We need our own six-axis robot arm with an electric vacuum gripper. Our customers pick drink cans and small packs into cartons, with people working right beside the cell and no compressed air on site. Plan on 4,000 arms a year. It has to carry 5 kg at the tool face, gripper included, reach 850 mm and turn every axis at 180°/s. Repeatability should be ±0.05 mm. I'd like a full turn either way on every axis, with no wires along the arm to snag. It must feel pushes at the tool, up to about 50 N and 10 Nm. If the power fails, it has to hold its load.

Arm and gripper together stay under 25 kg, so two fitters can lift it in easily. It bolts to our existing bench: four M8 on a 132 mm circle, with two 8 mm locating pins on the same circle. The tool face is ISO 9409-1-50-4-M6, so customers can fit other grippers. Our control box supplies 48 V and an RS-485 bus through one cable; average draw should be 200 W. Make it IP54 and design for ISO 10218-1. A technician should be able to swap one joint in the cell with hand tools.

Parts and assembly should come in under €6,500 an arm, gripper included. We have the usual set-up for this trade: our own assembly hall, test benches, CNC machining and electronics line, plus regular suppliers for castings, forgings, mouldings, extrusions, sheet metal, rubber, springs, printing, heat treatment, coatings, drives and bearings.

## Design

**1. What the load asks of each axis**

The axis distances are 425 mm for the upper arm, 392.2 mm for the forearm and 99.7 mm to the last axis. Stretched out, that is 917 mm from the shoulder, so the arm still has a slight bend at 850 mm.

- Shoulder: the payload alone asks 5 × 9.81 × 0.917 = 45 Nm. With the arm's own weight I estimate 121 Nm, still to be tested. Bending the wrist 45° puts the tool face 817 + 141 = 958 mm out, which adds 2 Nm. A load centred 100 mm in front of the face can reach 817 + 223 = 1,040 mm, which adds 6 Nm.
- Wrist 1: a load centred 100 mm in front of the tool face has a lever of √(99.7² + 199.6²) = 223 mm and asks 10.9 Nm. The wrist's own weight adds about 2 Nm.
- Speed: 180°/s is 30 rpm at every output.

**2. Two joint sizes, three of each**

Six different joints would multiply tooling and stock, which the price aim rules out. One size throughout fails on weight. A large gear and motor weigh 1.93 kg more than a small set, and three of them at 0.817 m or more add at least 46 Nm to the shoulder. So the base, shoulder and elbow share a 115 mm module and the wrists a 75 mm one.

Each module is a T: output at one end, cap at the other, fixed port on the side. Links lie beside each other. A fork at each joint would block a full turn; motors in the foot would need belts through every axis.

**3. Gear and motor**

At 917 mm, 3 arc minutes of backlash in a planetary gear moves the tool 0.8 mm. I choose hollow strain wave gears, 101:1, with crossed rollers as the output bearing. A second encoder reads each output directly.

| | Large | Small |
|---|---|---|
| Motor, continuous / peak | 1.65 / 2 Nm | 0.25 / 0.38 Nm |
| × 101 × 0.75 for losses | 125 / 152 Nm | 19 / 29 Nm |
| Axis rating | 125 / 150 Nm | 14 / 28 Nm |

The small gear's average limit sets the 14 Nm. Motors turn at 30 × 101 = 3,030 rpm, where back EMF is 40 V of the 48 V.

**4. A full turn without slip rings**

Slip rings add cost and wearing contacts to the bus. Instead, fine wires twist inside the hollow shaft, over 120 mm in a large joint and 96 mm in a small one: 3 to 3.75° per millimetre. A thin tube fixed to the output keeps them off the fast shaft and carries the output's encoder ring. The base cable has a loop in the foot.

Average current is 200 / 48 = 4.2 A, so supply wires are doubled as far as the elbow. A 3 A fuse there protects the thinner wrist wires.

**5. Holding the load when power fails**

A spring pushes a pin into a six-armed star on the motor shaft. A rigid star would stop the rotor dead and send the blow through the gear. This one slips between two dry linings.

- Large: 2 × 0.3 × 217 N × 15.5 mm = 2.0 Nm, or 204 Nm at the output.
- Small: 2 × 0.3 × 39 N × 10.75 mm = 0.25 Nm, or 25 Nm at the output.

If friction falls to 0.25, the large joint still holds 170 Nm. Once the pin is up, an arm of the star meets it within 60 / 101 = 0.6° of joint travel, about 9.5 mm at full stretch. The pin's rise and any slip while stopping add to that.

**6. Seams that open from outside with hand tools**

Axial flange screws would be buried behind the housings. Large links meet on sixteen face teeth, one wider so they fit one way only, and a split wedge ring pulls them together with two M5 screws. At 4 kN a screw and a friction of 0.15, the 30° wedges give about 16 kN. The smallest seam then opens at 16,000 × 0.033 / 2 = 264 Nm, above the 204 Nm at which the brake slips with a lining friction of 0.3. At 0.4 it slips only at 272 Nm, which could open the seam: the slip test must reject such a brake, or the clamp screws must pull harder.

The wrists have less room and load. A spigot enters a collar and six radial M3 screws hold it; the 34 Nm that the brake passes at a friction of 0.4 is 177 N a screw at 32 mm radius, and an M3 of class 8.8 shears at about 2 kN. One screw stands 10° out of step.

**7. Links and housings**

- Housings: 24,000 a year justify dies, and machining them from solid would defeat the price aim. They are die cast in A380 with cores from three sides, 1.2° draft and about 0.5 mm stock on machined seats.
- Elbow counterpart: a hollow quarter bend whose inside no slide can leave. It is gravity die cast in A356 over a sand core.
- Upper tube: 86 mm outside, 4 mm wall, 6061-T6. At 204 Nm the waist sees about 10 MPa, so stiffness matters more than strength.
- Forearm tube: 75 mm outside, 3.5 mm wall, about 15 MPa at the same moment.
- Foot: 149 mm across, turned from a forged 6061 cup to save chips.

**8. Feeling contact at the tool**

Motor current includes gear friction, which hides light pushes. The tool flange therefore hangs on three 6 × 6 mm spokes in a 7075-T6 body, with two strain-gauge bridges on each. A land 0.1 mm from the rim takes over at an estimated 28 Nm, so a knock that tilts the flange bends the spokes little further.

**9. Keeping out dust and splashes**

Rubber rings with a lip on each edge cover the seams. Where a seam turns, the lip runs on PTFE. Caps close on foam squeezed from 2.5 to 1.8 mm.

**Making the pieces**

- Turned, with milling where needed: tubes, output flanges, clamp rings, encoder hubs, bearing holders, spring seats, PTFE wear rings, tool flange, sensor body and gripper fittings.
- Turned, hardened and ground: C45 rotor shafts.
- Die cast and machined: housings and bearing plates. The large plates have a plinth that takes the transistors' heat to the housing.
- Moulded: PC-ABS caps, EPDM rings.
- Stamped: stars, friction washers, cable plates.
- Cut by laser: foot cover and phenolic linings. Cut on a die: foam gaskets.
- Headed, hardened and ground: brake pins. Coiled: brake springs.
- Made on the electronics line: joint boards and tool board.
- Bought: gears, motors, bearings, seals, solenoids, encoder rings, fasteners, vacuum generator and cup.

**Assembly and service**

1. Bond the stator into its housing. Lower in the shaft with rotor and bearing plate on a mandrel, which keeps the magnets off the stator.
2. Fit gear, output flange and cable tube.
3. Add brake, motor encoder, board, output encoder and cable plate. Lead the wires through and test the joint, including its slip torque.
4. Feed the cable into the foot, clamp on the base joint, close the foot and bolt it down.
5. Clamp on the links up to the forearm, leading wires through each before its seam shuts. Slide the closed rubber rings onto the links first.
6. Screw on the wrists and sensor, stretch the rings into place, fit the caps, calibrate, then fit the gripper.

For service, a board comes out from the cap side after the cable plate and output encoder; the brake follows. This frees the joint, as does an open seam, so the arm beyond it must first rest on a service stand.

**Check against the brief**

| Target | Verdict |
|---|---|
| 850 mm reach | Met: 917 mm from shoulder to last axis |
| 5 kg | To be tested: at the tool face an estimated 123 Nm against 125 Nm at the shoulder; centred 100 mm in front of it 127 Nm, which the motor gives only for short moves |
| 180°/s | To be tested under load: 40 V back EMF leaves 8 V |
| ±0.05 mm | To be tested |
| Full turn either way | Missed at the shoulder, where the upper arm meets the bench, and at the elbow, where the arm folds onto itself near 160°. The other four are laid out for it where the pose leaves room; the wires' twisting life is to be tested. No cheap change to this layout clears either: is less travel at these two enough for your customers? |
| No wires along the arm | Met: above the foot, only the gripper's short lead is outside, at the tool |
| No compressed air | Met: a bought electric vacuum generator feeds the cup |
| Cans and small packs | To be tested: the 37 mm cup's grip on a 0.52 kg can's curved side and on your packs |
| 50 N and 10 Nm sensing | To be tested |
| Holds on power failure | To be tested: 204 and 25 Nm at a friction of 0.3. The vacuum pump stops too, so the generator has a check valve and a release valve that stays shut unpowered; how long the cup then holds is to be tested |
| Under 25 kg | Met: 21.8 kg with gripper |
| Bench and tool faces | Met: M8 on 132 mm with two pin seats; ISO 9409-1-50-4-M6 |
| 48 V and RS-485 by one cable | Met |
| 200 W average | To be tested |
| IP54, ISO 10218-1 | To be tested |
| Joint swap with hand tools | To be tested; the arm needs calibrating afterwards |
| 4,000 a year | Not shown: the dies suit it, but hours in assembly and on the test benches are to be worked out |
| €6,500 | Not costed: quotes and those hours must be added up before dies are ordered; served by two repeated modules, die-cast housings and the forged foot blank |

These weak spots stay open:

- The shoulder has only about 2 Nm in hand with the load at the tool face, so a load centred 100 mm beyond it must be lighter or stay at full stretch only briefly. Does that suit your customers' work? If not, the large motor needs more continuous torque.
- The cup ends 184 mm in front of the tool face. A full 5 kg centred there would ask 14.7 Nm of wrist 1 before its own weight, above its 14 Nm rating, so as drawn the gripper is only for lighter packs. What does your heaviest one weigh? If it asks too much, the cup holder must get shorter or the wrist gear larger.
- Brake torque follows lining friction and needs a test on every joint. Wear or oil can lower it later, so at every start and at least once a day, with the arm upright and the gripper empty, the control drives each motor against its brake. It uses 1.5 Nm in a large joint and 0.18 Nm in a small one. That is 152 and 18 Nm at the output, above the 127 and 14 Nm that a load may ask. If one slips, the control lowers the arm to rest before it locks it out.
- There are no mechanical end stops; software, which isn't in the model yet, must protect the wires from over-twisting. Safety-rated limits on travel, speed and force, to be held in both processors of every joint, must also keep the arm from crushing a hand against the bench or itself. Their values are still to be set from squeezing forces measured at these places, and near people they may have to hold the arm below 180°/s.
- Turning the upper tube's waist down from its shoulders wastes much of the extrusion.

The brake check, the safety limits and the generator's valves guard against falling loads and trapped hands, so the arm can't be released until they are tested. The model that follows doesn't have the full turn at the shoulder and elbow. The question about travel needs its answer before the housing dies are ordered, since a no would change the layout: how the upper arm clears the bench, and how the folded arm clears itself, would have to be worked out.

design.py (build123d, millimetres) builds the pieces and their assembly, and ends with product, the parts list, where each made piece names the folder of its shop programs. Its other words: bodies: what moves as one, the first standing still; joins: how the copies of a body hold; joints: a tree, each at 0 in the pose drawn; holds_by: the pair that keeps a setting, or hand, or load; stops: copies that meet at the end of a range; couples: gears, screws, belts and cables; followers: pushed along until they touch; springs: their two ends; order: each copy with the way it comes from, and how far; show: about six seconds of the product at work; stands: false if it is held, hung or bolted down; mounted: what a wall, door or bench holds; part_of: the larger machine; yearly: how many are made in a year; spec: the ratings, loads, sizes and flows of such a product; drives: what moves each axis; tools: tool points with their payload; unit: two parts of one bought reducer or screw; harnesses: wires and cables with their ends, holds and runs, cut to length. Part 1 of 3:

FILE: design.py
"""Six-axis collaborative arm, 5 kg payload and 850 mm reach, with an electric vacuum gripper."""

import math
from collections import namedtuple
from dataclasses import dataclass
from functools import cache

from build123d import *


# ---------------------------------------------------------------- axes and pose
SHOULDER_HEIGHT, UPPER_ARM, FOREARM = 162.5, 425, 392.2
UPPER_SIDE, FOREARM_SIDE, WRIST_SIDE = 138, 7, 133.3  # sideways from axis 1
WRIST_LINK, FLANGE_REACH = 99.7, 99.6
FOOT_TURN, UPPER_RISE, FOREARM_RISE, WRIST_RISE, WRIST_ROLL, TOOL_TURN = 80, 66, -7, 13, 21, 80

# ---------------------------------------------------------------- shop standards
PITCH = {2.5: 0.45, 3: 0.5, 4: 0.7, 5: 0.8, 6: 1, 8: 1.25}
CLEAR = {3: 3.4, 4: 4.5, 5: 5.5, 6: 6.6, 8: 8.5}
HEAD = {3: 5.5, 4: 7, 5: 8.5, 6: 10, 8: 13}
KEY = {3: 2.5, 4: 3, 5: 4, 6: 5, 8: 6}
LEAD_IN = 0.4
SLIP, PRESS, SNUG = 0.02, 0.015, 0.004  # on the radius, off or onto the shaft
STOCK, DRAFT = 0.5, 1.2  # of the die castings

# ---------------------------------------------------------------- joint modules
RIM_SLOPE = 22
RIM_STRETCH = 1 / math.cos(math.radians(RIM_SLOPE))
CAP_WALL, CAP_DRAFT, CAP_LIP, BEAD_OUT, BEAD_HEIGHT, CAP_POCKET, CAP_RIB = 2, 2, 1, 1.7, 3.2, 6.6, 0.6
GASKET_SHEET, GASKET = 2.5, 1.8  # the cap's foam gasket, free and squeezed
BAND, BAND_THICK, BAND_STRETCH, WEAR_SLEEVE = 1, 1.7, 0.012, 2  # how deep a flat ring lies in its seam, and by how much it is too small for it
BAND_LIP, BAND_SQUEEZE, WEAR_LIP = 0.5, 0.2, 0.4  # the sealing lip on each edge of a flat ring
PLATE, PLATE_PILOT, BOARD, SHEET = 3, 1.5, 1.6, 1.5
BOARD_POST, PLATE_POST, SHORT_POST, LONG_POST, POST_AF, POST_STUD, EAR, EAR_SPOT = 17, 8, 8, 13, 5, 6, 6.4, 8
PIN_D, PIN_LENGTH, PIN_BORE, PIN_HOLLOW, PIN_STROKE = 5, 7.7, 3, 5.7, 3
BRAKE_GAP = 0.8  # from the released pin and its bush up to the star; wear of the friction rings widens it
BUSH_D, BUSH_LENGTH, BUSH_FLOOR, BUSH_BOSS, BUSH_VENT, PLATE_HUB = 8, 8, 1, 12, 1.5, 2  # DIN 179 and its seat
BUSH_TOP = BUSH_LENGTH + BUSH_FLOOR - PLATE - PLATE_PILOT
SPRING_D, SPRING_WIRE, SPRING_COILS, SPRING_FREE = 2.7, 0.25, 14, 11.5  # 0.48 N with the pin up, 1.07 N with it down
SPRING_FITTED = BUSH_LENGTH - PIN_LENGTH + PIN_HOLLOW
SOLENOID_D, SOLENOID, SOLENOID_THREAD, SOLENOID_OFFSET, NUT_AF, NUT = 11, 20, 6, 1.5, 8, 2
SOLENOID_NOSE = BOARD_POST + BOARD - BUSH_TOP - PIN_STROKE
POLE, POLE_ANGLE, PLUNGER_D, PLUNGER, ROD_D, STAR_ARMS, WASHER, LINING = 3, 45, 4.5, 13, 1.5, 6, 1, 0.5
WAVE, RING, READ_GAP, CLIP, CLIP_PEG, SLIT, GROMMET_LIP = 1, 1, 1.4, 3, 2.6, 0.4, 1.5
ENCODER_HUB, HUB_STEP, HUB_RECESS, HUB_SHOULDER, HOLDER_FLANGE = 4, 0.5, 1, 1, 2
HUB_TRAVEL = 1  # the output's hub can be set that far either way along its tube
SET_SCREW_D, SET_SCREW, CONE_POINT, FLAT_POINT, SET_SCREW_SLOT, SET_SCREW_ANGLE = 2.5, 6, 0.65, 1.5, 1.5, 205  # ISO 4027 and ISO 4026
BRIDGE_R, BRIDGE_ANGLES, PLINTH, PLINTH_CORE, PLINTH_BEYOND, GAP_FILLER = 34, (68, 106, 144), 10, 4.6, 9, 2.5  # a large board's half bridges and their heat sink
CAPACITOR_R, CAPACITOR_ANGLES, CAPACITOR_WINDOW = 31, (84, 117, 150), 12  # of a large board's 48 V link
ELBOW_GRIP_R, TIE_MOUNT, TIE_TUNNEL = 1, (7, 8, 3.5), (3, 1.3)  # the bore of the elbow's grommet, and the forearm's tie mounts

Bolts = namedtuple("Bolts", "count r d length")
Bearing = namedtuple("Bearing", "name bore_r split_r r width")
Key = namedtuple("Key", "width length depth")
Springs = namedtuple("Springs", "name count d bore thick free fitted")
Circlip = namedtuple("Circlip", "d groove thick back lug")
Encoder = namedtuple("Encoder", "bore_r r read_r pole")


@dataclass(eq=False)
class Module:
    """One size of joint. Its origin is where its two axes cross: the cap is toward +z, the output toward -z, the port toward +x."""

    name: str
    radius: float
    out: float  # to the housing's output end
    port: float  # to the port's shoulder
    seam: float  # between two housings
    blend: float  # of barrel and port, at the side
    rim: float
    top: float
    top_tilt: float
    top_edge: float
    post_r: float
    posts: dict  # angle: length of the standoff under the cap
    cap_screw: float
    cap_grip: float
    # From here on: the inside
    wall_r: float
    web: float
    boss_r: float
    ribs: tuple
    ledge: float  # the gear's seat
    gear_r: float
    gear_length: float
    gear_face: float
    race_r: float
    roller: float
    spline_r: float
    gear_bolts: Bolts
    flange_bolts: Bolts
    floor: float
    stator_r: float
    air_r: float
    stack: float
    winding: float
    bearing: Bearing
    seal: tuple  # height and width of a shaft seal
    shaft_bore_r: float
    key: Key  # DIN 6885
    flat: float  # from the axis; it drives both friction washers and the encoder's hub
    springs: Springs  # they press the brake's star up against the circlip; both heights are those of the whole stack
    circlip: Circlip  # DIN 471
    friction_r: float
    lining: tuple  # radii of a friction ring
    encoder: Encoder
    tube_r: float
    tube_bore_r: float
    tube_press: float  # on the radius
    tube_bearing: Bearing
    grommet: tuple  # radii of bore, groove and lips
    twist: float  # from the grommet's seat to the tube's far end: the straight length of wire that takes the joint's turns
    wear: tuple  # bore radius, and width in the seam
    brake_r: float
    brake_angle: float
    notch: float
    window: tuple  # width, from, to
    plugs: dict  # radius and angle on the board

    def __post_init__(self):
        self.gear_front = self.ledge - self.gear_length
        self.front_bearing = self.gear_face + 2 + WAVE
        self.cam = self.front_bearing + self.bearing.width + 1
        self.cam_end = self.ledge - 3
        self.stack_from = self.ledge + self.web + 1.5 + self.winding
        self.stack_to = self.stack_from + self.stack
        self.seat = self.stack_to + self.winding + 1.5 + PLATE_PILOT
        self.deck = self.seat + PLATE
        self.rear_bearing = self.deck + 0.5 - self.bearing.width
        self.bush_top = self.deck + BUSH_TOP
        self.bush_floor = self.bush_top - BUSH_LENGTH
        self.star = self.bush_top + BRAKE_GAP
        self.spring_seat = self.star - LINING - WASHER - self.springs.fitted
        self.circlip_at = self.star + SHEET + LINING + WASHER
        self.board = self.deck + BOARD_POST
        self.motor_ring = self.board - READ_GAP - RING
        self.motor_hub = self.motor_ring - ENCODER_HUB
        self.output_ring = self.board + BOARD + READ_GAP
        self.cable_plate = self.board + BOARD + PLATE_POST
        self.hub_back = self.output_ring + RING + ENCODER_HUB
        self.set_screw, self.top_bearing = self.hub_back - ENCODER_HUB / 2, self.hub_back + HUB_SHOULDER
        self.tube_from, self.tube_to = self.gear_face - 9, self.top_bearing + self.tube_bearing.width - HUB_TRAVEL
        self.roof = self.tube_from + self.twist
        self.solenoid = (self.brake_r + SOLENOID_OFFSET, self.brake_angle)
        self.journal_r = self.bearing.bore_r
        self.cam_r, self.land_r, self.rotor_r = self.journal_r + 0.5, self.journal_r + 1.5, self.journal_r + 2.5
        self.end_r = self.circlip.d / 2
        self.key_at = (self.cam - 1 + self.cam_end) / 2
        self.clip_eye, self.clip_peg = ((self.wall_r - 4.8, self.notch / 2 + y) for y in (-self.grommet[0] - 0.5, 2 + CLIP_PEG / 2))


LARGE = Module(
    "Large", radius=57.5, out=63.5, port=60.5, seam=14, blend=18, rim=36, top=63, top_tilt=5, top_edge=8,
    post_r=51, posts={45: LONG_POST, 135: SHORT_POST, 225: SHORT_POST, 315: LONG_POST}, cap_screw=12, cap_grip=6.5,
    wall_r=53.8, web=3.5, boss_r=43, ribs=(45, 90, 135, 180, 225, 270, 315),
    ledge=-29, gear_r=55, gear_length=28, gear_face=-60, race_r=41.5, roller=3, spline_r=31.2,
    gear_bolts=Bolts(12, 51, 4, 35), flange_bolts=Bolts(12, 34.2, 5, 12), floor=5,
    stator_r=42.5, air_r=27.5, stack=21, winding=4.5, bearing=Bearing("6805", 12.5, 14.4, 18.5, 7), seal=(3.5, 4),
    shaft_bore_r=9.5, key=Key(3, 12, 1.8), flat=11.5, springs=Springs("disc spring", 2, 39.6, 25.5, 0.5, 1.8, 1.3), circlip=Circlip(25, 23.9, 1.2, 3, 4.4), friction_r=20, lining=(13, 18),
    encoder=Encoder(14.5, 22.25, 18.4, 2), tube_r=8.5, tube_bore_r=6.5, tube_press=0.03, tube_bearing=Bearing("6704", 10, 11.4, 13.5, 4), grommet=(1.5, 6.5, 8), twist=120, wear=(53.5, 1.1),
    brake_r=27.5, brake_angle=180, notch=18, window=(40, -12, 30),
    plugs={"motor": (30, 0), "port power": (45, 26), "port data": (46, -24), "shaft power": (32, -42), "shaft data": (32, 42), "brake": (45, 160), "wrist power": (30.5, -22)},
)
SMALL = Module(
    "Small", radius=37.5, out=50, port=42.2, seam=7.5, blend=12, rim=24, top=54, top_tilt=0, top_edge=9,
    post_r=31, posts={60: SHORT_POST, 180: SHORT_POST, 300: SHORT_POST}, cap_screw=6, cap_grip=2,
    wall_r=34.4, web=2.5, boss_r=25.3, ribs=(112.5, 247.5),
    ledge=-22, gear_r=35, gear_length=19, gear_face=-45, race_r=25.8, roller=2, spline_r=17.9,
    gear_bolts=Bolts(8, 32, 3, 25), flange_bolts=Bolts(10, 21.5, 3, 10), floor=4,
    stator_r=25, air_r=15, stack=14, winding=4, bearing=Bearing("6802", 7.5, 9, 12, 5), seal=(3, 3),
    shaft_bore_r=5.75, key=Key(2, 8, 1.2), flat=6.7, springs=Springs("wave spring", 1, 19.4, 15.8, 0.2, 6.3, 2.3), circlip=Circlip(15, 14.3, 1, 2.2, 3.6), friction_r=14, lining=(8.5, 13),
    encoder=Encoder(8, 14.75, 11.2, 1.28), tube_r=5.25, tube_bore_r=4.25, tube_press=0.02, tube_bearing=Bearing("6701", 6, 7.1, 9, 4), grommet=(1, 4.5, 6), twist=96, wear=(33.9, WEAR_LIP),
    brake_r=19.5, brake_angle=145, notch=13, window=(28, -8, 26),
    plugs={"motor": (20.5, 0), "port power": (25.5, 31), "port data": (26, -32), "shaft power": (24, 264), "shaft data": (24, 236), "brake": (29, 100)},
)
LONG_PORT = WRIST_SIDE - FOREARM_SIDE - SMALL.out - SMALL.seam  # of wrist 2
RATIO = 101
PLUG_REFS = {"shaft power": "J1", "port power": "J2", "shaft data": "J3", "port data": "J4", "motor": "J5", "brake": "J6", "wrist power": "J7"}

# ---------------------------------------------------------------- clamped seams: steps are measured in from the outside radius
FLANGE_STEP, NECK_STEP, BORE_STEP, FLANGE_RIM, FACE_GAP, WEDGE, NECK_FILLET = 12, 15, 18.5, 2.3, 0.1, 30, 1
TEETH, TOOTH_HEIGHT, RECESS_DEPTH = 16, 1.3, 1.7
KEY_TOOTH, KEY_RECESS = 1.6, 3  # by how much they are wider than the rest; their flanks stay 0.35 apart, and the fifteen equal teeth bear
CLAMP_WIDTH, CLAMP_GAP, CLAMP_SCREW_STEP, CLAMP_SEAT, CLAMP_SCREW, CLAMP_COUNTERBORE = 11, 1, 7.3, 8, 20, 8.8
CLAMP_THREAD, CLAMP_NOTCH = 13, 6

# ---------------------------------------------------------------- screwed seams
COLLAR, SPIGOT_R, SPIGOT_BORE_R, SPIGOT, SEAM_SCREW_AT = 6.8, 32, 26, 8, 3.7
PLAIN_ANGLES, SUNK_ANGLES = (90, 270), (40, 150, 210, 330)  # one screw stands out of step, so a seam closes one way only
PLAIN_SEAT_R, PLAIN_COUNTERBORE, SUNK_TOP_R, SUNK_HEAD = 33.3, 6, 36.3, 5.5

# ---------------------------------------------------------------- foot: 149 across, four 8.5 holes on a 132 circle, two seats for 8 mm pins
FOOT_R, FOOT_RIM, FOOT_CONE, FOOT_BOLT_R, FOOT_PIN, FOOT_PIN_DEPTH = 74.5, 20, 80, 66, 8, 9
FOOT_BOLTS, FOOT_SEAT, FOOT_COUNTERBORE = Bolts(4, FOOT_BOLT_R, 8, 25), 12, 14
FOOT_TOP = SHOULDER_HEIGHT - LARGE.out - LARGE.seam / 2
FOOT_POCKET_R, FOOT_POCKET_FLARE = 8.3, 53
FOOT_EDGE, FOOT_EDGE_ARC = 0.3, 28  # the broken edges of each pocket's floor
FOOT_ROOM_R, FOOT_ROOM, FOOT_RECESS_R, FOOT_RECESS = 50, 78, 60, 4.5
EARTH_R, EARTH_Z, EARTH_NICHE, EARTH_SCREW, EARTH_LUG, EARTH_ANGLES = 53.2, 14, 9, 6, 0.8, (-90, -26)  # of the earth core and of the screen
COVER_R, COVER_BOLTS = FOOT_RECESS_R - 0.4, Bolts(4, 55, 3, 8)
COVER_FOAM, COVER_GASKET = 1.5, 1  # free and squeezed
COVER_AT = FOOT_RECESS - COVER_GASKET - SHEET
GLAND_Z, GLAND_SEAT, GLAND_SPOT, GLAND_THREAD, CABLE_D = 20, 66, 30, 16, 8

# ---------------------------------------------------------------- tubes and elbow
UPPER_R, FLARE_LAND, FLARE, FLARE_BLEND = 43, 3, 14, 10
UPPER_LENGTH = UPPER_ARM - 2 * LARGE.port - LARGE.seam
BEND_RADII, BEND_PORT, BEND_SEAM, BEND_WALL = (57.5, 56.2, 54.2, 52, 50.2, 49, 48.5), 62, 12, 4
BEND_FLOOR, BEND_COVE, BEND_LAND, BEND_THROAT = 8, 3, 2, 4  # the wall behind each coupling, its fillet, and how much the bore narrows under the neck
BEND_LEANS = (0, 13.5, 28, 43.5, 60, 75, 90)
BEND_IN = UPPER_SIDE - FOREARM_SIDE - LARGE.out - LARGE.seam
FORE_R, FORE_FLARE = SMALL.radius, 12
FORE_BORE_R = 34
FORE_LENGTH = FOREARM - BEND_PORT - BEND_SEAM / 2 - SMALL.port - COLLAR

# ---------------------------------------------------------------- tool flange, ISO 9409-1-50-4-M6; z = 0 is its face, +z is toward the wrist
TOOL_R, TOOL_SPIGOT, TOOL_RECESS_R, TOOL_RECESS, TOOL_PIN, TOOL_PIN_DEPTH = 31.5, 6.5, 15.75, 6.2, 6, 7
TOOL_BOLTS = Bolts(4, 25, 6, 10)
SENSOR_R, SENSOR_TOP = 37.2, FLANGE_REACH - SMALL.out - SMALL.seam
TOOL_THICK, SENSOR_FLOOR, SENSOR_DECK, SENSOR_PILOT_R, SENSOR_PILOT = 17, 18, 24, 5, 2
STOP_R, STOP_GAP = 28.5, 0.1  # the overload stop
SENSOR_HUB_R, SENSOR_RIM_R, SPOKE, SPOKE_ROOT, SPOKE_ANGLES = 14, 25, 6, 3.5, (60, 180, 300)
GAUGE_R, GAUGE = (SENSOR_HUB_R + SENSOR_RIM_R) / 2, (10, 5, 0.4)
HUB_BOLTS, HUB_THREAD, HUB_PIN, HUB_PIN_LENGTH, HUB_PIN_R, HUB_PIN_HOLE = Bolts(6, 9.5, 4, 12), 7.2, 4, 10, 11, 6
TOOL_POST, TOOL_POST_R, TOOL_BOARD_R, TOOL_SEAL_Z, TOOL_SEAL_R, TOOL_SEAL_GROOVE = 6, 28.3, 31.4, 12, 30.3, 2.6
TOOL_STUD = 5  # the studs of the tool board's standoffs end inside the sensor's rim, clear of the overload stop
SOCKET_Z, SOCKET_FLAT, SOCKET_FLAT_WIDTH, SOCKET_THREAD, PLUG_HEIGHT, PLUG_TAIL = 30, 35.2, 14, 8, 16, 14
TOOL_PLUGS, GAUGE_PLUG_R, GAUGE_PLUG_TURN, GAUGE_WINDOW = {"power": (20.5, 112), "data": (20.5, 140), "socket": (10.5, 0)}, 21.5, 28, 6.5
TIE_R, TIE_ANGLE, TIE_BRIDGE, TIE_SLOT = 8.5, 126, 3, (3.5, 1.5)
TOOL_PINS = {"AI2": "white", "AI3": "brown", "TI1": "green", "TI0": "yellow", "+24V": "grey", "TO1": "pink", "TO0": "blue", "GND": "red"}

# ---------------------------------------------------------------- vacuum gripper
ADAPTER_R, ADAPTER_THICK, ADAPTER_RIM, ADAPTER_SEAT, ADAPTER_COUNTERBORE, ADAPTER_SCREW_Z = 34.5, 9, 3, -2.8, 10.5, -4
ADAPTER_THREAD, PUMP_SCREWS, KEYPAD = 5.8, (15, 165, 270), (64, 40)
PUMP_CORNERS, PUMP_CORE, PUMP_NOSE, PUMP_NECK_R = (30, 150, 270), 38, 35.5, 38
PUMP_FACE, PUMP_BULGE, PUMP_SIDE_R, PUMP_EDGES = PUMP_CORE / 2 + PUMP_NOSE, 2.5, 300, (14, 18)
PUMP_TOP, KEYPAD_Z, PUMP_BOTTOM, KEYPAD_ANGLE, PUMP_PLUG_R, PUMP_INLET = -12, -45, -86, 90, 56, 22
COLLAR_R, COLLAR_FROM, COLLAR_TO, COLLAR_NECK_R, COLLAR_THREAD, COLLAR_STUD, AIR_D = 23, -89, -99, 15, 16, 16, 6
FINE_PITCH, RELIEF, RELIEF_R, PUMP_PORT, HOLDER_THREAD, STEM_TAPPED = 1.5, 3, 6.9, 22, 19, 12
LOCK_R, LOCK_FLATS, LOCK_TO = 21, 40, -108
HOLDER_R, HOLDER_FLATS, HOLDER_BALL, HOLDER_CENTRE, HOLDER_TO = 19, 39, 25, -129, -143
FLUTE_D, FLUTE_R, FLUTES, COVE_D, COVE_R, COVE = 8, 21.5, 4, 16, 16, 4
STEM_THREAD, STEM_STUD, CUP_FROM, CUP_TO = 10, 10, -154, -184
CAN_R, CAN_LENGTH, CAN_TURN, CAN_SHIFT, CAN_SINK = 33, 168, -50, 20, 4


# ================================================================ drawing aids
def tan(degrees):
    return math.tan(math.radians(degrees))


def polar(r, degrees, z=0):
    return Vector(r * math.cos(math.radians(degrees)), r * math.sin(math.radians(degrees)), z)


def bolt_places(bolts, z=0):
    return [polar(bolts.r, (k + 0.5) * 360 / bolts.count, z) for k in range(bolts.count)]


def radial(r, degrees, z=0):
    """A plane that looks outward from the z axis; its y is the axis' direction."""
    return Plane(polar(r, degrees, z), polar(1, degrees + 90), polar(1, degrees))


def outline(points):
    """A sketch through corners (x, y); a third number rounds that corner."""
    with BuildSketch() as sketch:
        with BuildLine():
            Polyline([p[:2] for p in points], close=True)
        make_face()
        for radius in sorted({p[2] for p in points if len(p) == 3}):
            corners = sketch.vertices()
            fillet([min(corners, key=lambda v: math.dist((v.X, v.Y), p[:2])) for p in points if p[2:] == (radius,)], radius)
    return sketch.sketch


def section(points):
    """A half section (radius, z), to be revolved about z."""
    return Plane.XZ * outline(points)


def turned(points):
    with BuildPart() as piece:
        revolve(section(points))
    return piece.part


def ring_section(bore_r, r, z0, z1, edge=0):
    if not edge:
        return [(bore_r, z0), (r, z0), (r, z1), (bore_r, z1)]
    return [(bore_r + edge, z0), (r - edge, z0), (r, z0 + edge), (r, z1 - edge), (r - edge, z1), (bore_r + edge, z1), (bore_r, z1 - edge), (bore_r, z0 + edge)]


def ring(*sizes):
    return turned(ring_section(*sizes))


def tapped(d, depth, pitch=None):
    """A blind thread that goes down from z = 0, with the tap drill's run-out and point."""
    pitch = pitch or PITCH[d]
    core, end = (d - pitch) / 2, depth + 2 * pitch
    return turned([(0, 0), (d / 2, 0), (d / 2, -depth), (core, -depth), (core, -end), (0, -end - core * tan(20))])


def drill(hole, places):
    """Takes a hole out of the piece being built, at each place."""
    with Locations(*places):
        add(hole, mode=Mode.SUBTRACT)


def plain(d, depth):
    return ring(0, d / 2, -depth, 0)


# ================================================================ seams
def flange_section(radius, seam):
    """A coupling flange from its face to its shoulder: (radius, depth behind the parting plane)."""
    back = FLANGE_RIM + (NECK_STEP - FLANGE_STEP) * tan(WEDGE)
    return [(radius - FLANGE_STEP, FACE_GAP), (radius - FLANGE_STEP, FLANGE_RIM), (radius - NECK_STEP, back, NECK_FILLET), (radius - NECK_STEP, seam / 2, NECK_FILLET)]


@cache
def vees(radius, key=KEY_RECESS):
    """The recesses of a coupling, pointing up from the parting plane. The one on +x is wider, so a seam closes one way only."""
    with BuildPart() as bars:
        for k in range(TEETH):
            wider = 0 if k else key / 2
            foot = (RECESS_DEPTH + 2 * FACE_GAP) / tan(WEDGE) + wider
            tip = [(wider, RECESS_DEPTH), (-wider, RECESS_DEPTH)] if wider else [(0, RECESS_DEPTH)]
            plane = radial(radius - BORE_STEP - 1, k * 360 / TEETH)
            extrude(plane * outline([(-foot, -2 * FACE_GAP), (foot, -2 * FACE_GAP), *tip]), BORE_STEP - FLANGE_STEP + 2, dir=plane.z_dir)
    return bars.part


@cache
def teeth(radius):
    with BuildPart() as crown:
        revolve(section(ring_section(radius - BORE_STEP, radius - FLANGE_STEP, -FACE_GAP, TOOTH_HEIGHT)))
        add(vees(radius, KEY_TOOTH), mode=Mode.INTERSECT)
    return crown.part


def facing_down(z):
    return Plane((0, 0, z), (1, 0, 0), (0, 0, -1))


def into_port(x):
    return Plane((x, 0, 0), (0, 0, 1), (-1, 0, 0))


def clamp_section(radius):
    lip_r, floor_r = radius - NECK_STEP + 0.5, radius - FLANGE_STEP + 0.5
    lip, floor = (FLANGE_RIM + (radius - FLANGE_STEP - r) * tan(WEDGE) for r in (lip_r, floor_r))
    half = [(radius - BAND, CLAMP_WIDTH / 2), (lip_r, CLAMP_WIDTH / 2), (lip_r, lip), (floor_r, floor)]
    return half + [(r, -z) for r, z in half[::-1]]


def clamp_screw_places(radius, y=CLAMP_SEAT):
    return [Location(Plane((side * (radius - CLAMP_SCREW_STEP), y, 0), (1, 0, 0), (0, 1, 0))) for side in (1, -1)]


def clamp_half(radius, threaded):
    with BuildPart() as half:
        revolve(section(clamp_section(radius)))
        split(bisect_by=Plane.ZX.offset(CLAMP_GAP / 2))
        if threaded:
            drill(tapped(5, CLAMP_THREAD), [place * Rot(180, 0, 0) for place in clamp_screw_places(radius, CLAMP_GAP / 2)])
        else:
            drill(plain(CLEAR[5], radius), clamp_screw_places(radius, radius))
            drill(plain(CLAMP_COUNTERBORE, radius - CLAMP_SEAT), clamp_screw_places(radius, radius))
            with Locations((radius, CLAMP_SEAT), (-radius, CLAMP_SEAT)):  # the counterbores open outward, without a feather edge
                Box(2 * CLAMP_SCREW_STEP, radius, CLAMP_NOTCH, align=(Align.CENTER, Align.MIN, Align.CENTER), mode=Mode.SUBTRACT)
    return half.part


def make_clamp_half():
    return clamp_half(LARGE.radius, False)


def make_tapped_clamp_half():
    return clamp_half(LARGE.radius, True)


def make_forearm_clamp_half():
    return clamp_half(BEND_RADII[-1], False)


def make_tapped_forearm_clamp_half():
    return clamp_half(BEND_RADII[-1], True)


def seam_places(seam, r, angles):
    """Screws round a screwed seam, whose plane lies on the collar's end and looks into the collar."""
    return [Location(seam) * Location(radial(r, a, SEAM_SCREW_AT)) for a in angles]


def drill_collar(seam):
    clear, head = CLEAR[3] / 2, SUNK_HEAD / 2
    drill(turned([(0, -3), (clear, -3), (clear, 0), (PLAIN_COUNTERBORE / 2, 0), (PLAIN_COUNTERBORE / 2, 4), (0, 4)]), seam_places(seam, PLAIN_SEAT_R, PLAIN_ANGLES))
    drill(turned([(0, -6), (clear, -6), (clear, clear - head), (head + 1.3, 1.3), (0, 1.3)]), seam_places(seam, SUNK_TOP_R, SUNK_ANGLES))


def drill_spigot(seam):
    drill(plain(3, SPIGOT_R - SPIGOT_BORE_R + 1), seam_places(seam, SPIGOT_R + 0.5, PLAIN_ANGLES + SUNK_ANGLES))


def spigot_section():
    """From the shoulder round the end into the bore: (radius, depth in the collar)."""
    r = SPIGOT_R - 2 * SLIP
    return [(r, 0), (r, SPIGOT - LEAD_IN), (r - LEAD_IN, SPIGOT), (SPIGOT_BORE_R, SPIGOT)]


def flat_ring(radius, gap):
    """The lip on each edge presses on a link's shoulder, or on the wear ring where the seam turns.
    The ring is drawn as moulded: stretched on, its whole section moves out, and the lips' tips lie 0.3 to 0.6 inside the shoulder's rim."""
    tip, seat_r = gap / 2 + BAND_SQUEEZE, radius - BAND
    edge = tip - BAND_LIP
    fitted = [(seat_r + BAND_THICK, edge), (radius - 0.3, tip), (radius - 0.6, tip), (seat_r, edge)]
    half = [(r - seat_r * BAND_STRETCH, z) for r, z in fitted]
    return turned(half + [(r, -z) for r, z in half[::-1]])


def make_large_flat_ring():
    return flat_ring(LARGE.radius, LARGE.seam)


def make_forearm_flat_ring():
    return flat_ring(BEND_RADII[-1], BEND_SEAM)


def make_small_flat_ring():
    return flat_ring(SMALL.radius, SMALL.seam - WEAR_LIP)


def wear_section(s):
    """Its lip is shut in between the housing and the flat ring; in a clamped seam it also has a land under that ring."""
    bore_r, width = s.wear
    r, top, lip = s.gear_r + 3 * PRESS, WEAR_SLEEVE - s.out, -s.out - WEAR_LIP
    land = [(s.radius - BAND, -s.out - width), (s.radius - BAND, lip)] if s is LARGE else []
    return [(bore_r, -s.out - width), *land, (s.radius, lip), (s.radius, -s.out), (r, -s.out), (r, top - LEAD_IN), (r - LEAD_IN, top), (bore_r, top)]


def make_large_wear_ring():
    return turned(wear_section(LARGE))


def make_small_wear_ring():
    return turned(wear_section(SMALL))


# ================================================================ housings
def rim_plane(s, above=0):
    return Plane(Pos(0, 0, s.rim + above) * Rot(0, -RIM_SLOPE, 0))


def tee(s, out, port):
    """Barrel and port of one diameter. Their blend is wide at the sides and tight in the two crotches."""
    r, wide, crotch = s.radius, s.blend, {-1: s.radius + 2.5, 1: s.radius + 0.5}
    far = {way: 2 * reach - wide for way, reach in crotch.items()}
    barrel = Solid.make_cylinder(r, out + 2 * r, Plane((0, 0, -out), (-1, 0, 0), (0, 0, 1)))
    branch = Solid.make_cylinder(r, port, Plane.YZ)
    faces = [*barrel.faces().filter_by(GeomType.PLANE), branch.faces().sort_by(Axis.X)[-1]]
    for body, opening in ((barrel, [(0, -wide), (2 * r, -far[-1]), (2 * r, far[1]), (0, wide)]), (branch, [(wide, 0), (far[1], 2 * r), (-1, 2 * r), (-1, -2 * r), (far[-1], -2 * r)])):
        cutter = Solid.extrude(Face(Wire.make_polygon([(x, -2 * r, z) for x, z in opening])), (0, 4 * r, 0))
        faces += (body.faces().filter_by(GeomType.CYLINDER)[0] - cutter).faces()
    quarter = [1, math.sqrt(0.5), 1]  # the weights of a quarter circle
    for side in (-r, r):
        arcs = []
        for way, reach in crotch.items():
            net = [[(0, side, way * wide), (0, side, 0), (wide, side, 0)], *[[(r, y, way * reach), (r, y, way * r), (reach, y, way * r)] for y in (side, 0)]]
            faces.append(Face.make_bezier_surface(net, [[u * v for u in quarter] for v in quarter]))
            arcs.append(Edge.make_bezier(*net[0], weights=quarter))
        faces.append(Face(Wire([*arcs, Edge.make_line((0, side, -wide), (0, side, wide))])))
    return Solid(Shell(faces)).fix()


def port_end(s, port):
    return port + (s.seam / 2 if s is LARGE else COLLAR)


@cache
def housing_skin(s, port):
    """The outside as cast, with stock on both ends."""
    with BuildPart() as skin:
        add(tee(s, s.out + STOCK, (port if s is LARGE else port_end(s, port)) + STOCK))
        split(bisect_by=rim_plane(s), keep=Keep.BOTTOM)
        if s is LARGE:
            with BuildSketch(Plane.YZ.offset(port + STOCK)):
                Circle(s.radius - FLANGE_STEP + 0.7)
            extrude(amount=s.seam / 2, taper=2 * DRAFT)
    return skin.part


@cache
def motor_room(s):
    """All that is cored from the cap's side: the stator's tube and the ribbed ring round it."""
    floor, hub, hub_r, top, lean = s.ledge + s.web, s.ledge + s.seal[1] + 1.5, s.land_r + s.seal[0] + 2, s.seat + STOCK, tan(DRAFT)
    bore_r, tube_r, rise = s.stator_r - STOCK, s.stator_r + s.web - STOCK, 2 * s.radius
    with BuildPart() as room:
        revolve(section([
            (0, hub), (hub_r, hub), (hub_r + 1, floor), (bore_r - (top - floor) * lean, floor, 1), (bore_r, top), (tube_r, top),
            (tube_r + (top - floor) * lean, floor, 1), (s.wall_r, floor, 1), (s.wall_r + rise * lean, floor + rise), (0, floor + rise)]))
        bolts = s.gear_bolts
        bosses = [((k + 0.5) * 360 / bolts.count, s.boss_r, 2 * bolts.d + 1, s.ledge + 3 * bolts.d + 1.5) for k in range(bolts.count)]
        posts = [(angle, s.boss_r, 8, top) for angle in s.posts]
        ribs = [(angle, s.stator_r + 0.3, 3.4, s.seat - 4) for angle in s.ribs]
        for angle, inner_r, width, height in bosses + posts + ribs:
            with BuildSketch(Plane.XY.offset(floor - 1).rotated((0, 0, angle))):
                with Locations((inner_r, 0)):
                    RectangleRounded(s.radius - inner_r, width, 1.2, align=(Align.MIN, Align.CENTER))
            extrude(amount=height - floor + 1, taper=DRAFT, mode=Mode.SUBTRACT)
        with BuildSketch(Plane.XY.offset(top + 1)):  # the motor leads' notch
            with Locations((s.stator_r + 1, 0)):
                Rectangle(8, 10)
        extrude(amount=s.stack_to - top - 1, taper=3 * DRAFT)
    return room.part


@cache
def gear_room(s):
    """All that is cored from the output's side: the gear's bore and the shaft seal's seat."""
    mouth, floor, seal_r, lip = -s.out - 2, s.ledge - STOCK, s.land_r + s.seal[0] - STOCK, s.ledge + s.seal[1] - STOCK
    with BuildPart() as room:
        revolve(section([
            (0, mouth), (s.gear_r - 0.25, mouth), (s.gear_r - 0.25 - (floor - mouth) * tan(DRAFT), floor, 0.5), (seal_r, floor), (seal_r - 0.2, lip),
            (s.land_r + 1, lip), (s.land_r + 0.8, lip + 3), (0, lip + 3)]))
        if s is SMALL:  # pins core the thick places where a post and a screw's boss run together
            with Locations(*[polar(s.post_r - 2.5, a, floor) for a in s.posts if a != 180]):
                add(turned([(0, 0), (2, 0), (1.6, 10, 1), (0, 10)]))
    return room.part


@cache
def port_room(s, port):
    """All that is cored from the port's side, down to the barrel's wall, and the wires' window through that wall."""
    mouth = into_port(port_end(s, port) + 2)
    width, low, high = s.window
    with BuildPart() as room:
        with BuildSketch(mouth):
            Circle((s.radius - BORE_STEP if s is LARGE else SPIGOT_R) - 0.3)
        extrude(amount=port, taper=DRAFT)
        if s is LARGE:  # a ribbed groove round the neck
            shoulder, neck_r, wall_r, depth = into_port(port + 1), s.radius - FLANGE_STEP + 0.8, s.radius - 2.8, 28
            add(shoulder * turned([(neck_r, 0), (wall_r, 0), (wall_r - 0.5, depth, 2), (neck_r + 0.4, depth, 2)]))
            for angle in (0, 56, 124, 180, 236, 304):
                with BuildSketch(shoulder):
                    with Locations(Rot(0, 0, angle) * Pos((neck_r + wall_r) / 2, 0)):
                        Rectangle(12, 2.2)
                extrude(amount=depth + 1, taper=-DRAFT, mode=Mode.SUBTRACT)
        Cylinder(s.radius - 0.2, 2 * s.radius, rotation=(0, 0, 180), mode=Mode.SUBTRACT)
        with BuildSketch(into_port(s.radius + 1)):
            with Locations(((low + high) / 2, 0)):
                RectangleRounded(high - low, width, 6)
        extrude(amount=9, taper=3 * DRAFT)
    return room.part


def housing(s, port):
    end = into_port(port_end(s, port))
    seal_r, stator_r = s.land_r + s.seal[0], s.stator_r
    with BuildPart() as body:
        add(housing_skin(s, port))
        for room in (motor_room(s), gear_room(s), port_room(s, port)):
            add(room, mode=Mode.SUBTRACT)
        # Output end: face, gear seat and seal seat
        revolve(section([
            (0, -s.out - 1), (s.radius + 1, -s.out - 1), (s.radius + 1, -s.out), (s.gear_r + LEAD_IN, -s.out), (s.gear_r, -s.out + LEAD_IN), (s.gear_r, s.ledge),
            (seal_r + LEAD_IN, s.ledge), (seal_r, s.ledge + LEAD_IN), (seal_r, s.ledge + s.seal[1]), (0, s.ledge + s.seal[1])]), mode=Mode.SUBTRACT)
        drill(tapped(s.gear_bolts.d, s.gear_bolts.length - s.gear_length + 1.2), [Pos(p) * Rot(180, 0, 0) for p in bolt_places(s.gear_bolts, s.ledge)])
        # Cap end: stator seat, and the faces and threads for the bearing plate
        revolve(section([
            (0, s.stack_from), (stator_r, s.stack_from), (stator_r, s.seat - LEAD_IN), (stator_r + LEAD_IN, s.seat),
            (s.post_r + EAR / 2 + 0.2, s.seat), (s.post_r + EAR / 2 + 0.2, s.seat + 1), (0, s.seat + 1)]), mode=Mode.SUBTRACT)
        drill(tapped(3, POST_STUD + 1), [polar(s.post_r, a, s.seat) for a in s.posts])
        # Port: a coupling flange with recesses, or a collar with radial holes
        if s is LARGE:
            bore_r = s.radius - BORE_STEP
            add(end * turned([(0, -1), (0, 4), (bore_r, 4), (bore_r, FACE_GAP), *flange_section(s.radius, s.seam), (s.radius + 1, s.seam / 2), (s.radius + 1, -1)]), mode=Mode.SUBTRACT)
            add(end * vees(s.radius), mode=Mode.SUBTRACT)
        else:
            add(end * turned([
                (0, -1), (s.radius + 1, -1), (s.radius + 1, COLLAR), (s.radius - BAND, COLLAR), (s.radius - BAND, 0), (SPIGOT_R + LEAD_IN, 0),
                (SPIGOT_R, LEAD_IN), (SPIGOT_R, SPIGOT + 0.5), (0, SPIGOT + 0.5)]), mode=Mode.SUBTRACT)
            drill_collar(end)
    return body.part


def make_large_housing():
    return housing(LARGE, LARGE.port)


def make_small_housing():
    return housing(SMALL, SMALL.port)


def make_long_port_housing():
    return housing(SMALL, LONG_PORT)


# ================================================================ caps
def cap_radius(s, z):
    return s.radius + 0.3 - (z - s.rim + s.radius * tan(RIM_SLOPE)) * tan(CAP_DRAFT)


@cache
def cap_dome(s, wall):
    """The drafted drum with its rounded top, less a wall."""
    with BuildPart() as dome:
        with BuildSketch():
            Circle(cap_radius(s, 0) - wall)
        extrude(amount=1.5 * s.top, taper=CAP_DRAFT)
        split(bisect_by=Plane(Pos(0, 0, s.top - wall) * Rot(0, -s.top_tilt, 0)), keep=Keep.BOTTOM)
        fillet(dome.faces().sort_by(Axis.Z)[-1].edges(), s.top_edge - wall)
    return dome.part


def sloped_ring(s, bore_r, r, low, high):
    with BuildPart() as slab:
        revolve(section(ring_section(bore_r, r, -s.radius, 2 * s.radius)))
        split(bisect_by=rim_plane(s, low))
        split(bisect_by=rim_plane(s, high), keep=Keep.BOTTOM)
    return slab.part


def cap_seat(s, angle):
    return s.cable_plate + SHEET + s.posts[angle] + s.cap_grip


def cap_slot(s, angle, width, z):
    """A drafted slot round a cap screw, open outward and upward from z."""
    with BuildPart() as slot:
        for rise in (0, 20):
            with BuildSketch(Plane.XY.offset(z + rise).rotated((0, 0, angle))):
                SlotCenterPoint((s.post_r + 5, 0), (s.post_r, 0), width + 2 * rise * tan(CAP_DRAFT))
        loft(ruled=True)
    return slot.part


@cache
def cap_outside(s):
    with BuildPart() as cap:
        for above, r in ((-CAP_LIP, s.radius + BEAD_OUT), (BEAD_HEIGHT, s.radius + BEAD_OUT - 0.1)):
            with BuildSketch(rim_plane(s, above)):
                Ellipse(r * RIM_STRETCH, r)
        loft(ruled=True)
        fillet(cap.faces().sort_by(Axis.Z)[-1].edges(), 0.9)
        add(cap_dome(s, 0))
        if s is SMALL:  # a rib that runs up to the rear screw, and a pad beside it
            for start, arc, height in ((176.5, 7, s.top - s.top_edge + 1), (143, 25, s.rim + 8)):
                pad = [(cap_radius(s, 5) - 1, 5), (cap_radius(s, 5) + CAP_RIB, 5), (cap_radius(s, height) + CAP_RIB, height), (cap_radius(s, height) - 1, height + 1)]
                revolve(Rot(0, 0, start) * section(pad), revolution_arc=arc)
        split(bisect_by=rim_plane(s, -CAP_LIP))
        for angle in s.posts:
            add(cap_slot(s, angle, CAP_POCKET, cap_seat(s, angle)), mode=Mode.SUBTRACT)
    return cap.part


@cache
def cap_inside(s):
    with BuildPart() as room:
        add(cap_dome(s, CAP_WALL))
        for angle in s.posts:
            seat = cap_seat(s, angle)
            add(cap_slot(s, angle, CAP_POCKET + 3, seat - CAP_WALL), mode=Mode.SUBTRACT)
            if s.cap_grip > CAP_WALL:
                add(cap_slot(s, angle, POST_AF + 1, seat - s.cap_grip), mode=Mode.SUBTRACT)
            with Locations(polar(s.post_r, angle, seat)):
                add(turned([(0, 0), (1.6, 0), (1.75, -s.cap_grip - 1), (0, -s.cap_grip - 1)]))
        add(sloped_ring(s, 0, s.radius + 0.2, -3 * CAP_LIP, GASKET))
    return room.part


def cap(s):
    with BuildPart() as lid:
        add(cap_outside(s))
        add(cap_inside(s), mode=Mode.SUBTRACT)
    return lid.part


def make_large_cap():
    return cap(LARGE)


def make_small_cap():
    return cap(SMALL)


def cap_gasket(s):
    """Self-adhesive on its back. It is stuck into the cap's rebate, whose lip locates it all round."""
    with BuildPart() as gasket:
        with BuildSketch():
            for r, mode in ((s.radius + 0.1, Mode.ADD), (s.radius - 2.2, Mode.SUBTRACT)):
                Ellipse(r * RIM_STRETCH, r, mode=mode)
        extrude(amount=GASKET_SHEET)
    return gasket.part


def make_large_cap_gasket():
    return cap_gasket(LARGE)


def make_small_cap_gasket():
    return cap_gasket(SMALL)


# ================================================================ inside a joint
def output_seam(s):
    return facing_down(-s.out - (s.seam / 2 if s is LARGE else s.seam - COLLAR))


def output_flange_sections(s):
    """The gear's side from the bore outward, then the seam's side from the rim inward."""
    face, floor, seam = s.gear_face, s.gear_face - s.floor, output_seam(s).origin.Z
    pilot_r, pilot, seal_r, hub_r, hub = s.bearing.r - SLIP, s.front_bearing - WAVE, s.journal_r + s.seal[0], s.tube_r + 3.5, s.tube_from - 2
    seal = pilot - s.seal[1]
    bore = [(s.tube_bore_r, s.tube_from), (s.tube_r, s.tube_from), (s.tube_r, seal - LEAD_IN), (s.tube_r + LEAD_IN, seal), (seal_r, seal), (seal_r, pilot - LEAD_IN), (seal_r + LEAD_IN, pilot)]
    back = [(pilot_r - LEAD_IN, pilot), (pilot_r, pilot - LEAD_IN), (pilot_r, face)]
    if s is LARGE:
        rim = [(s.radius - NECK_STEP, face), *[(r, seam + w, *blend) for r, w, *blend in flange_section(s.radius, s.seam)[-2::-1]], (s.radius - BORE_STEP, seam + FACE_GAP)]
    else:
        rim = [(s.wear[0] - 0.3, face), (s.wear[0] - 0.3, seam), *[(r, seam - w) for r, w in spigot_section()]]
    front = [(rim[-1][0], floor), (hub_r, floor), (hub_r, hub), (s.tube_bore_r + 1, hub), (s.tube_bore_r, hub + 1)]
    return bore, back, rim, front


def output_flange(s):
    with BuildPart() as flange:
        revolve(section(sum(output_flange_sections(s), [])))
        drill(plain(CLEAR[s.flange_bolts.d], s.floor), bolt_places(s.flange_bolts, s.gear_face))
        if s is LARGE:
            add(output_seam(s) * teeth(s.radius))
        else:
            drill_spigot(output_seam(s))
    return flange.part


def make_large_output_flange():
    return output_flange(LARGE)


def make_small_output_flange():
    return output_flange(SMALL)


def shaft_section(s):
    """Front journal, cam seat, seal land, collar, rotor seat, rear journal, the brake's seat, and behind a shoulder that of the encoder's hub."""
    front, end, collar, c = s.front_bearing - WAVE - s.seal[1] + 0.5, s.motor_ring + RING, s.stack_from - 0.5, LEAD_IN
    journal_r, cam_r, rotor_r, end_r, hub_r = s.journal_r + SNUG, s.cam_r - SLIP / 2, s.rotor_r - SLIP, s.end_r - SLIP, s.end_r - HUB_STEP - SLIP / 2
    return [
        (s.shaft_bore_r, front), (journal_r - c, front), (journal_r, front + c), (journal_r, s.cam - 1), (cam_r - 0.2, s.cam - 1), (cam_r, s.cam - 0.5), (cam_r, s.cam_end),
        (s.land_r - c, s.cam_end), (s.land_r, s.cam_end + 1), (s.land_r, collar - 1.5), (s.rotor_r + 1, collar - 1.5), (s.rotor_r + 1, collar), (rotor_r, collar),
        (rotor_r, s.stack_to + 0.5), (s.bearing.split_r - 0.1, s.stack_to + 2.5), (s.bearing.split_r - 0.1, s.rear_bearing), (journal_r, s.rear_bearing),
        (journal_r, s.deck - 0.2), (end_r, s.deck + 0.4), (end_r, s.motor_hub + HUB_RECESS), (hub_r, s.motor_hub + HUB_RECESS), (hub_r, end - c), (hub_r - c, end), (s.shaft_bore_r, end)]


def circlip_groove(s):
    return s.circlip_at - 0.1, s.circlip_at + s.circlip.thick


def shaft_key(s):
    with BuildPart() as key:
        with BuildSketch(radial(s.cam_r - s.key.depth, 0, s.key_at)):
            SlotOverall(s.key.length, s.key.width, rotation=90)
        extrude(amount=s.key.width)
    return key.part


def rotor_shaft(s):
    with BuildPart() as shaft:
        revolve(section(shaft_section(s)))
        revolve(section(ring_section(s.circlip.groove / 2, s.end_r, *circlip_groove(s))), mode=Mode.SUBTRACT)
        add(shaft_key(s), mode=Mode.SUBTRACT)
        with Locations((s.flat, 0, s.deck)):
            Box(s.end_r, 2 * s.end_r, BOARD_POST, align=(Align.MIN, Align.CENTER, Align.MIN), mode=Mode.SUBTRACT)
    return shaft.part


def make_large_rotor_shaft():
    return rotor_shaft(LARGE)


def make_small_rotor_shaft():
    return rotor_shaft(SMALL)


def cable_tube_section(s):
    """Pressed into the output flange, it shields the wires from the shaft and turns the output's encoder hub."""
    seat_r, r, seat_to, c = s.tube_r + s.tube_press, s.tube_r - SLIP / 2, s.front_bearing - WAVE - s.seal[1], 0.3
    return [
        (s.tube_bore_r, s.tube_from), (r - 0.15, s.tube_from), (seat_r, s.tube_from + 0.6), (seat_r, seat_to), (r, seat_to + 1), (r, s.tube_to - c), (r - 0.15, s.tube_to),
        (s.tube_bore_r + c, s.tube_to), (s.tube_bore_r, s.tube_to - c)]


def cable_tube(s):
    with BuildPart() as tube:
        revolve(section(cable_tube_section(s)))
        with BuildSketch(radial(s.tube_r, 0, s.set_screw)):  # the set screw's cone wedges in this slot, and finds the hub's zero at any height
            SlotCenterToCenter(2 * HUB_TRAVEL, SET_SCREW_SLOT, rotation=90)
        extrude(amount=-s.tube_r, mode=Mode.SUBTRACT)
    return tube.part


def make_large_cable_tube():
    return cable_tube(LARGE)


def make_small_cable_tube():
    return cable_tube(SMALL)


def under_bridges(width, z):
    """A curved slot that follows a large board's three half bridges."""
    start, end = BRIDGE_ANGLES[0] - PLINTH_BEYOND, BRIDGE_ANGLES[-1] + PLINTH_BEYOND
    with BuildSketch() as slot:
        SlotArc(Edge.make_three_point_arc(*[polar(BRIDGE_R, a) for a in (start, BRIDGE_ANGLES[1], end)]), width)
    return Plane.XY.offset(z) * slot.sketch


def plinth_room(s):
    with BuildPart() as room:
        extrude(under_bridges(PLINTH_CORE, s.seat - PLATE_PILOT), BOARD_POST - GAP_FILLER + PLATE_PILOT, dir=(0, 0, 1), taper=2 * DRAFT)
        fillet(room.edges().group_by(Axis.Z)[-1], 1)
    return room.part


def gap_filler():
    """Dispensed onto the plinth; the transistors sink into it, and it cures without bending the board. It takes the bridges' 5 W to the housing at under 2 K a watt."""
    with BuildPart() as paste:
        extrude(under_bridges(PLINTH - 1, 0), GAP_FILLER, dir=(0, 0, 1))
    return paste.part


@cache
def bearing_plate_casting(s):
    under, hub_r, lip_r, top = s.seat - STOCK, s.bearing.r + 2.5, s.bearing.r - 1.2, s.deck + PLATE_HUB
    with BuildPart() as plate:
        revolve(section([
            (0, s.rear_bearing - STOCK), (hub_r, s.rear_bearing - STOCK), (hub_r + 0.3, s.seat - PLATE_PILOT), (s.stator_r + 0.3, s.seat - PLATE_PILOT), (s.stator_r + STOCK, under),
            (s.stator_r + s.web - STOCK, under), (s.stator_r + s.web - STOCK - 0.2, s.deck), (hub_r + 0.3, s.deck), (hub_r, top), (0, top)]))
        for angle in s.posts:
            with BuildSketch(Plane.XY.offset(under).rotated((0, 0, angle))):
                SlotCenterPoint((s.stator_r, 0), (s.post_r, 0), EAR)
            extrude(amount=PLATE + 2 * STOCK, taper=2 * DRAFT)
        with BuildSketch(Plane.XY.offset(s.deck)):
            with Locations(polar(s.brake_r, s.brake_angle)):
                Circle(BUSH_BOSS / 2)
        extrude(amount=PLATE_HUB, taper=2 * DRAFT)
        if s is LARGE:  # a hollow plinth is the board's heat sink
            extrude(under_bridges(PLINTH, s.deck), BOARD_POST - GAP_FILLER, dir=(0, 0, 1), taper=DRAFT)
            add(plinth_room(s), mode=Mode.SUBTRACT)
        revolve(section([
            (0, s.rear_bearing - 1), (s.bearing.r - 0.2, s.rear_bearing - 1), (s.bearing.r - STOCK, s.deck), (lip_r + 0.15, s.deck), (lip_r, top), (0, top)]), mode=Mode.SUBTRACT)
    return plate.part

def bearing_plate(s):
    under, pilot_r = s.seat - PLATE_PILOT, s.stator_r - SLIP
    with BuildPart() as plate:
        add(bearing_plate_casting(s))
        revolve(section([(pilot_r - LEAD_IN, under), (pilot_r, under + LEAD_IN), (pilot_r, s.seat), (s.radius, s.seat), (s.radius, under)]), mode=Mode.SUBTRACT)
        mouth, seat_r = s.rear_bearing - STOCK, s.bearing.r + SLIP / 2
        revolve(section([(0, mouth), (seat_r + LEAD_IN, mouth), (seat_r, mouth + LEAD_IN), (seat_r, s.deck + 0.5), (0, s.deck + 0.5)]), mode=Mode.SUBTRACT)
        drill(plain(EAR_SPOT, STOCK), [polar(s.post_r, a, s.deck + STOCK) for a in s.posts])
        drill(plain(3.2, PLATE), [polar(s.post_r, a, s.deck) for a in s.posts])
        drill(plain(BUSH_D, BUSH_LENGTH), [polar(s.brake_r, s.brake_angle, s.bush_top)])
        drill(plain(BUSH_VENT, BUSH_FLOOR), [polar(s.brake_r, s.brake_angle, s.bush_floor)])
    return plate.part


def make_large_bearing_plate():
    return bearing_plate(LARGE)


def make_small_bearing_plate():
    return bearing_plate(SMALL)


def star_outline(s):
    """Six light, tapered arms that pass the solenoid's rod and strike the brake pin just above its bush."""
    tip, half = s.brake_r, s.journal_r / 3
    arm = [(s.friction_r + 0.3, -half, 1), (tip, -0.6 * half, 0.6), (tip, 0.6 * half, 0.6), (s.friction_r + 0.3, half, 1)]
    return [(*tuple(Vector(x, y).rotate(Axis.Z, s.brake_angle + (k + 0.5) * 360 / STAR_ARMS))[:2], corner) for k in range(STAR_ARMS) for x, y, corner in arm]


def star_wheel(s):
    with BuildPart() as wheel:
        with BuildSketch():
            add(outline(star_outline(s)))
            Circle(s.end_r + 0.1, mode=Mode.SUBTRACT)
        extrude(amount=SHEET)
    return wheel.part


def make_large_brake_star():
    return star_wheel(LARGE)


def make_small_brake_star():
    return star_wheel(SMALL)


def keyed_bore(s):
    with BuildSketch() as bore:
        Circle(s.end_r + 0.05)
        with Locations((s.flat + 0.05, 0)):
            Rectangle(s.end_r, 2 * s.end_r, align=(Align.MIN, Align.CENTER), mode=Mode.SUBTRACT)
    return bore.sketch


def spring_seat_section(s):
    """It stands on the rear bearing's inner ring, and keeps the springs off the outer one."""
    neck_r, low = s.bearing.split_r - 0.1, s.rear_bearing + s.bearing.width
    return [(s.end_r + SLIP, low), (neck_r, low), (neck_r, low + 0.4), (neck_r + 1, low + 0.4), (neck_r + 1, s.spring_seat), (s.end_r + SLIP, s.spring_seat)]


def make_large_spring_seat():
    return turned(spring_seat_section(LARGE))


def make_small_spring_seat():
    return turned(spring_seat_section(SMALL))


def friction_ring(s):
    """A dry lining, bonded to its washer."""
    return ring(*s.lining, 0, LINING)


def friction_washer(s):
    """One lies on each side of the star, and the shaft's flat drives it."""
    with BuildPart() as washer:
        with BuildSketch():
            Circle(s.friction_r)
            add(keyed_bore(s), mode=Mode.SUBTRACT)
        extrude(amount=WASHER)
    return washer.part


def make_large_friction_ring():
    return friction_ring(LARGE)


def make_small_friction_ring():
    return friction_ring(SMALL)


def make_large_friction_washer():
    return friction_washer(LARGE)


def make_small_friction_washer():
    return friction_washer(SMALL)


def disc_spring(s):
    """As fitted; the nested stack is drawn a tenth into its seat and into the washer."""
    _, count, d, bore, thick, _, fitted = s.springs
    low, high = -0.1, fitted + 0.1 - count * thick
    return turned([(bore / 2, low), (d / 2, high), (d / 2, high + thick), (bore / 2, low + thick)])


def circlip(s):
    _, groove, thick, back, lug = s.circlip
    with BuildPart() as clip:
        with BuildSketch():
            with Locations((back / 4, 0)):
                Circle(groove / 2 + 0.75 * back)
            with Locations((-groove / 2 - lug, 0)):
                RectangleRounded(2 * lug, 2 * lug + thick, 1.5, align=(Align.MIN, Align.CENTER))
                Rectangle(2 * lug, thick, align=(Align.MIN, Align.CENTER), mode=Mode.SUBTRACT)
                with Locations((lug / 2 + 0.2, lug / 2 + 0.3), (lug / 2 + 0.2, -lug / 2 - 0.3)):
                    Circle(0.85 * thick, mode=Mode.SUBTRACT)
            Circle(groove / 2, mode=Mode.SUBTRACT)
        extrude(amount=thick)
    return clip.part


def brake_pin_section(stock=0):
    """A thimble over its spring."""
    r, bore_r, c = PIN_D / 2 - 0.005 + stock, PIN_BORE / 2, 0.2
    return [(0, PIN_HOLLOW), (bore_r, PIN_HOLLOW), (bore_r, 0), (r - c, 0), (r, LEAD_IN), (r, PIN_LENGTH - c), (r - c, PIN_LENGTH), (0, PIN_LENGTH)]


def make_brake_pin():
    return turned(brake_pin_section())


def make_brake_spring():
    return ring(SPRING_D / 2 - SPRING_WIRE, SPRING_D / 2, 0, SPRING_FITTED)


def ring_seat(s, z, way):
    """From a hub's rim over the face and the boss that take a magnetic ring."""
    boss_r, end = s.encoder.bore_r - SLIP, z + way * RING
    return [(s.encoder.r, z), (boss_r, z), (boss_r, end - way * 0.3), (boss_r - 0.1, end)]


def drill_set_screw(s, bore_r, z):
    """A radial thread on +x, behind a counterbore."""
    drill(plain(SET_SCREW_D, s.encoder.r), [radial(s.encoder.r, 0, z)])
    drill(plain(SET_SCREW_D + 0.1, s.encoder.r - bore_r - SET_SCREW), [radial(s.encoder.r, 0, z)])


def motor_hub_section(s):
    """It stands on the shaft's shoulder, above the circlip, and a set screw on the flat holds it; it comes off with its ring."""
    bore_r, recess_r = s.end_r - HUB_STEP, s.end_r + 0.2
    return [(s.encoder.r, 0), *ring_seat(s, ENCODER_HUB, 1), (bore_r, ENCODER_HUB + RING), (bore_r, HUB_RECESS), (recess_r, HUB_RECESS), (recess_r, 0)]


def motor_hub(s):
    with BuildPart() as hub:
        revolve(section(motor_hub_section(s)))
        drill_set_screw(s, s.end_r - HUB_STEP, ENCODER_HUB / 2)
    return hub.part


def output_hub_sections(s):
    """It slides along the tube: its bore, the journal for its own bearing, and its ring's seat."""
    bearing, c = s.tube_bearing, 0.3
    journal_r, shoulder_r, top = bearing.bore_r + SNUG, bearing.split_r - 0.1, s.top_bearing + bearing.width
    bore = [(s.tube_r + c, s.output_ring), (s.tube_r, s.output_ring + c), (s.tube_r, top)]
    journal = [(journal_r - c, top), (journal_r, top - c), (journal_r, s.top_bearing), (shoulder_r, s.top_bearing), (shoulder_r, s.hub_back), (s.encoder.r, s.hub_back)]
    return bore, journal, ring_seat(s, s.output_ring + RING, -1)


def output_hub(s):
    with BuildPart() as hub:
        revolve(section(sum(output_hub_sections(s), [])))
        drill_set_screw(s, s.tube_r, s.set_screw)
    return hub.part


def bearing_holder_sections(s):
    """It slips into the cable plate and is bonded under its flange, so its seat keeps its size. The encoder's bearing floats along that seat, and the roof takes the wires' grommet."""
    seat_r, r, flange_r = s.tube_bearing.r + SLIP / 2, s.tube_bearing.r + SHEET - 2 * SLIP, s.tube_bearing.r + 3 * SHEET
    mouth, flange, top = s.top_bearing, s.cable_plate + SHEET, s.roof + SHEET
    upper = [(r - LEAD_IN, top), (r, top - LEAD_IN), (r, flange + HOLDER_FLANGE), (flange_r, flange + HOLDER_FLANGE)]
    lower = [(flange_r, flange), (r, flange), (r, mouth + LEAD_IN), (r - LEAD_IN, mouth)]
    inside = [(seat_r + LEAD_IN, mouth), (seat_r, mouth + LEAD_IN), (seat_r, s.roof), (s.grommet[1], s.roof), (s.grommet[1], top)]
    return upper, lower, inside


def make_large_motor_encoder_hub():
    return motor_hub(LARGE)


def make_small_motor_encoder_hub():
    return motor_hub(SMALL)


def make_large_output_encoder_hub():
    return output_hub(LARGE)


def make_small_output_encoder_hub():
    return output_hub(SMALL)


def make_large_bearing_holder():
    return turned(sum(bearing_holder_sections(LARGE), []))


def make_small_bearing_holder():
    return turned(sum(bearing_holder_sections(SMALL), []))
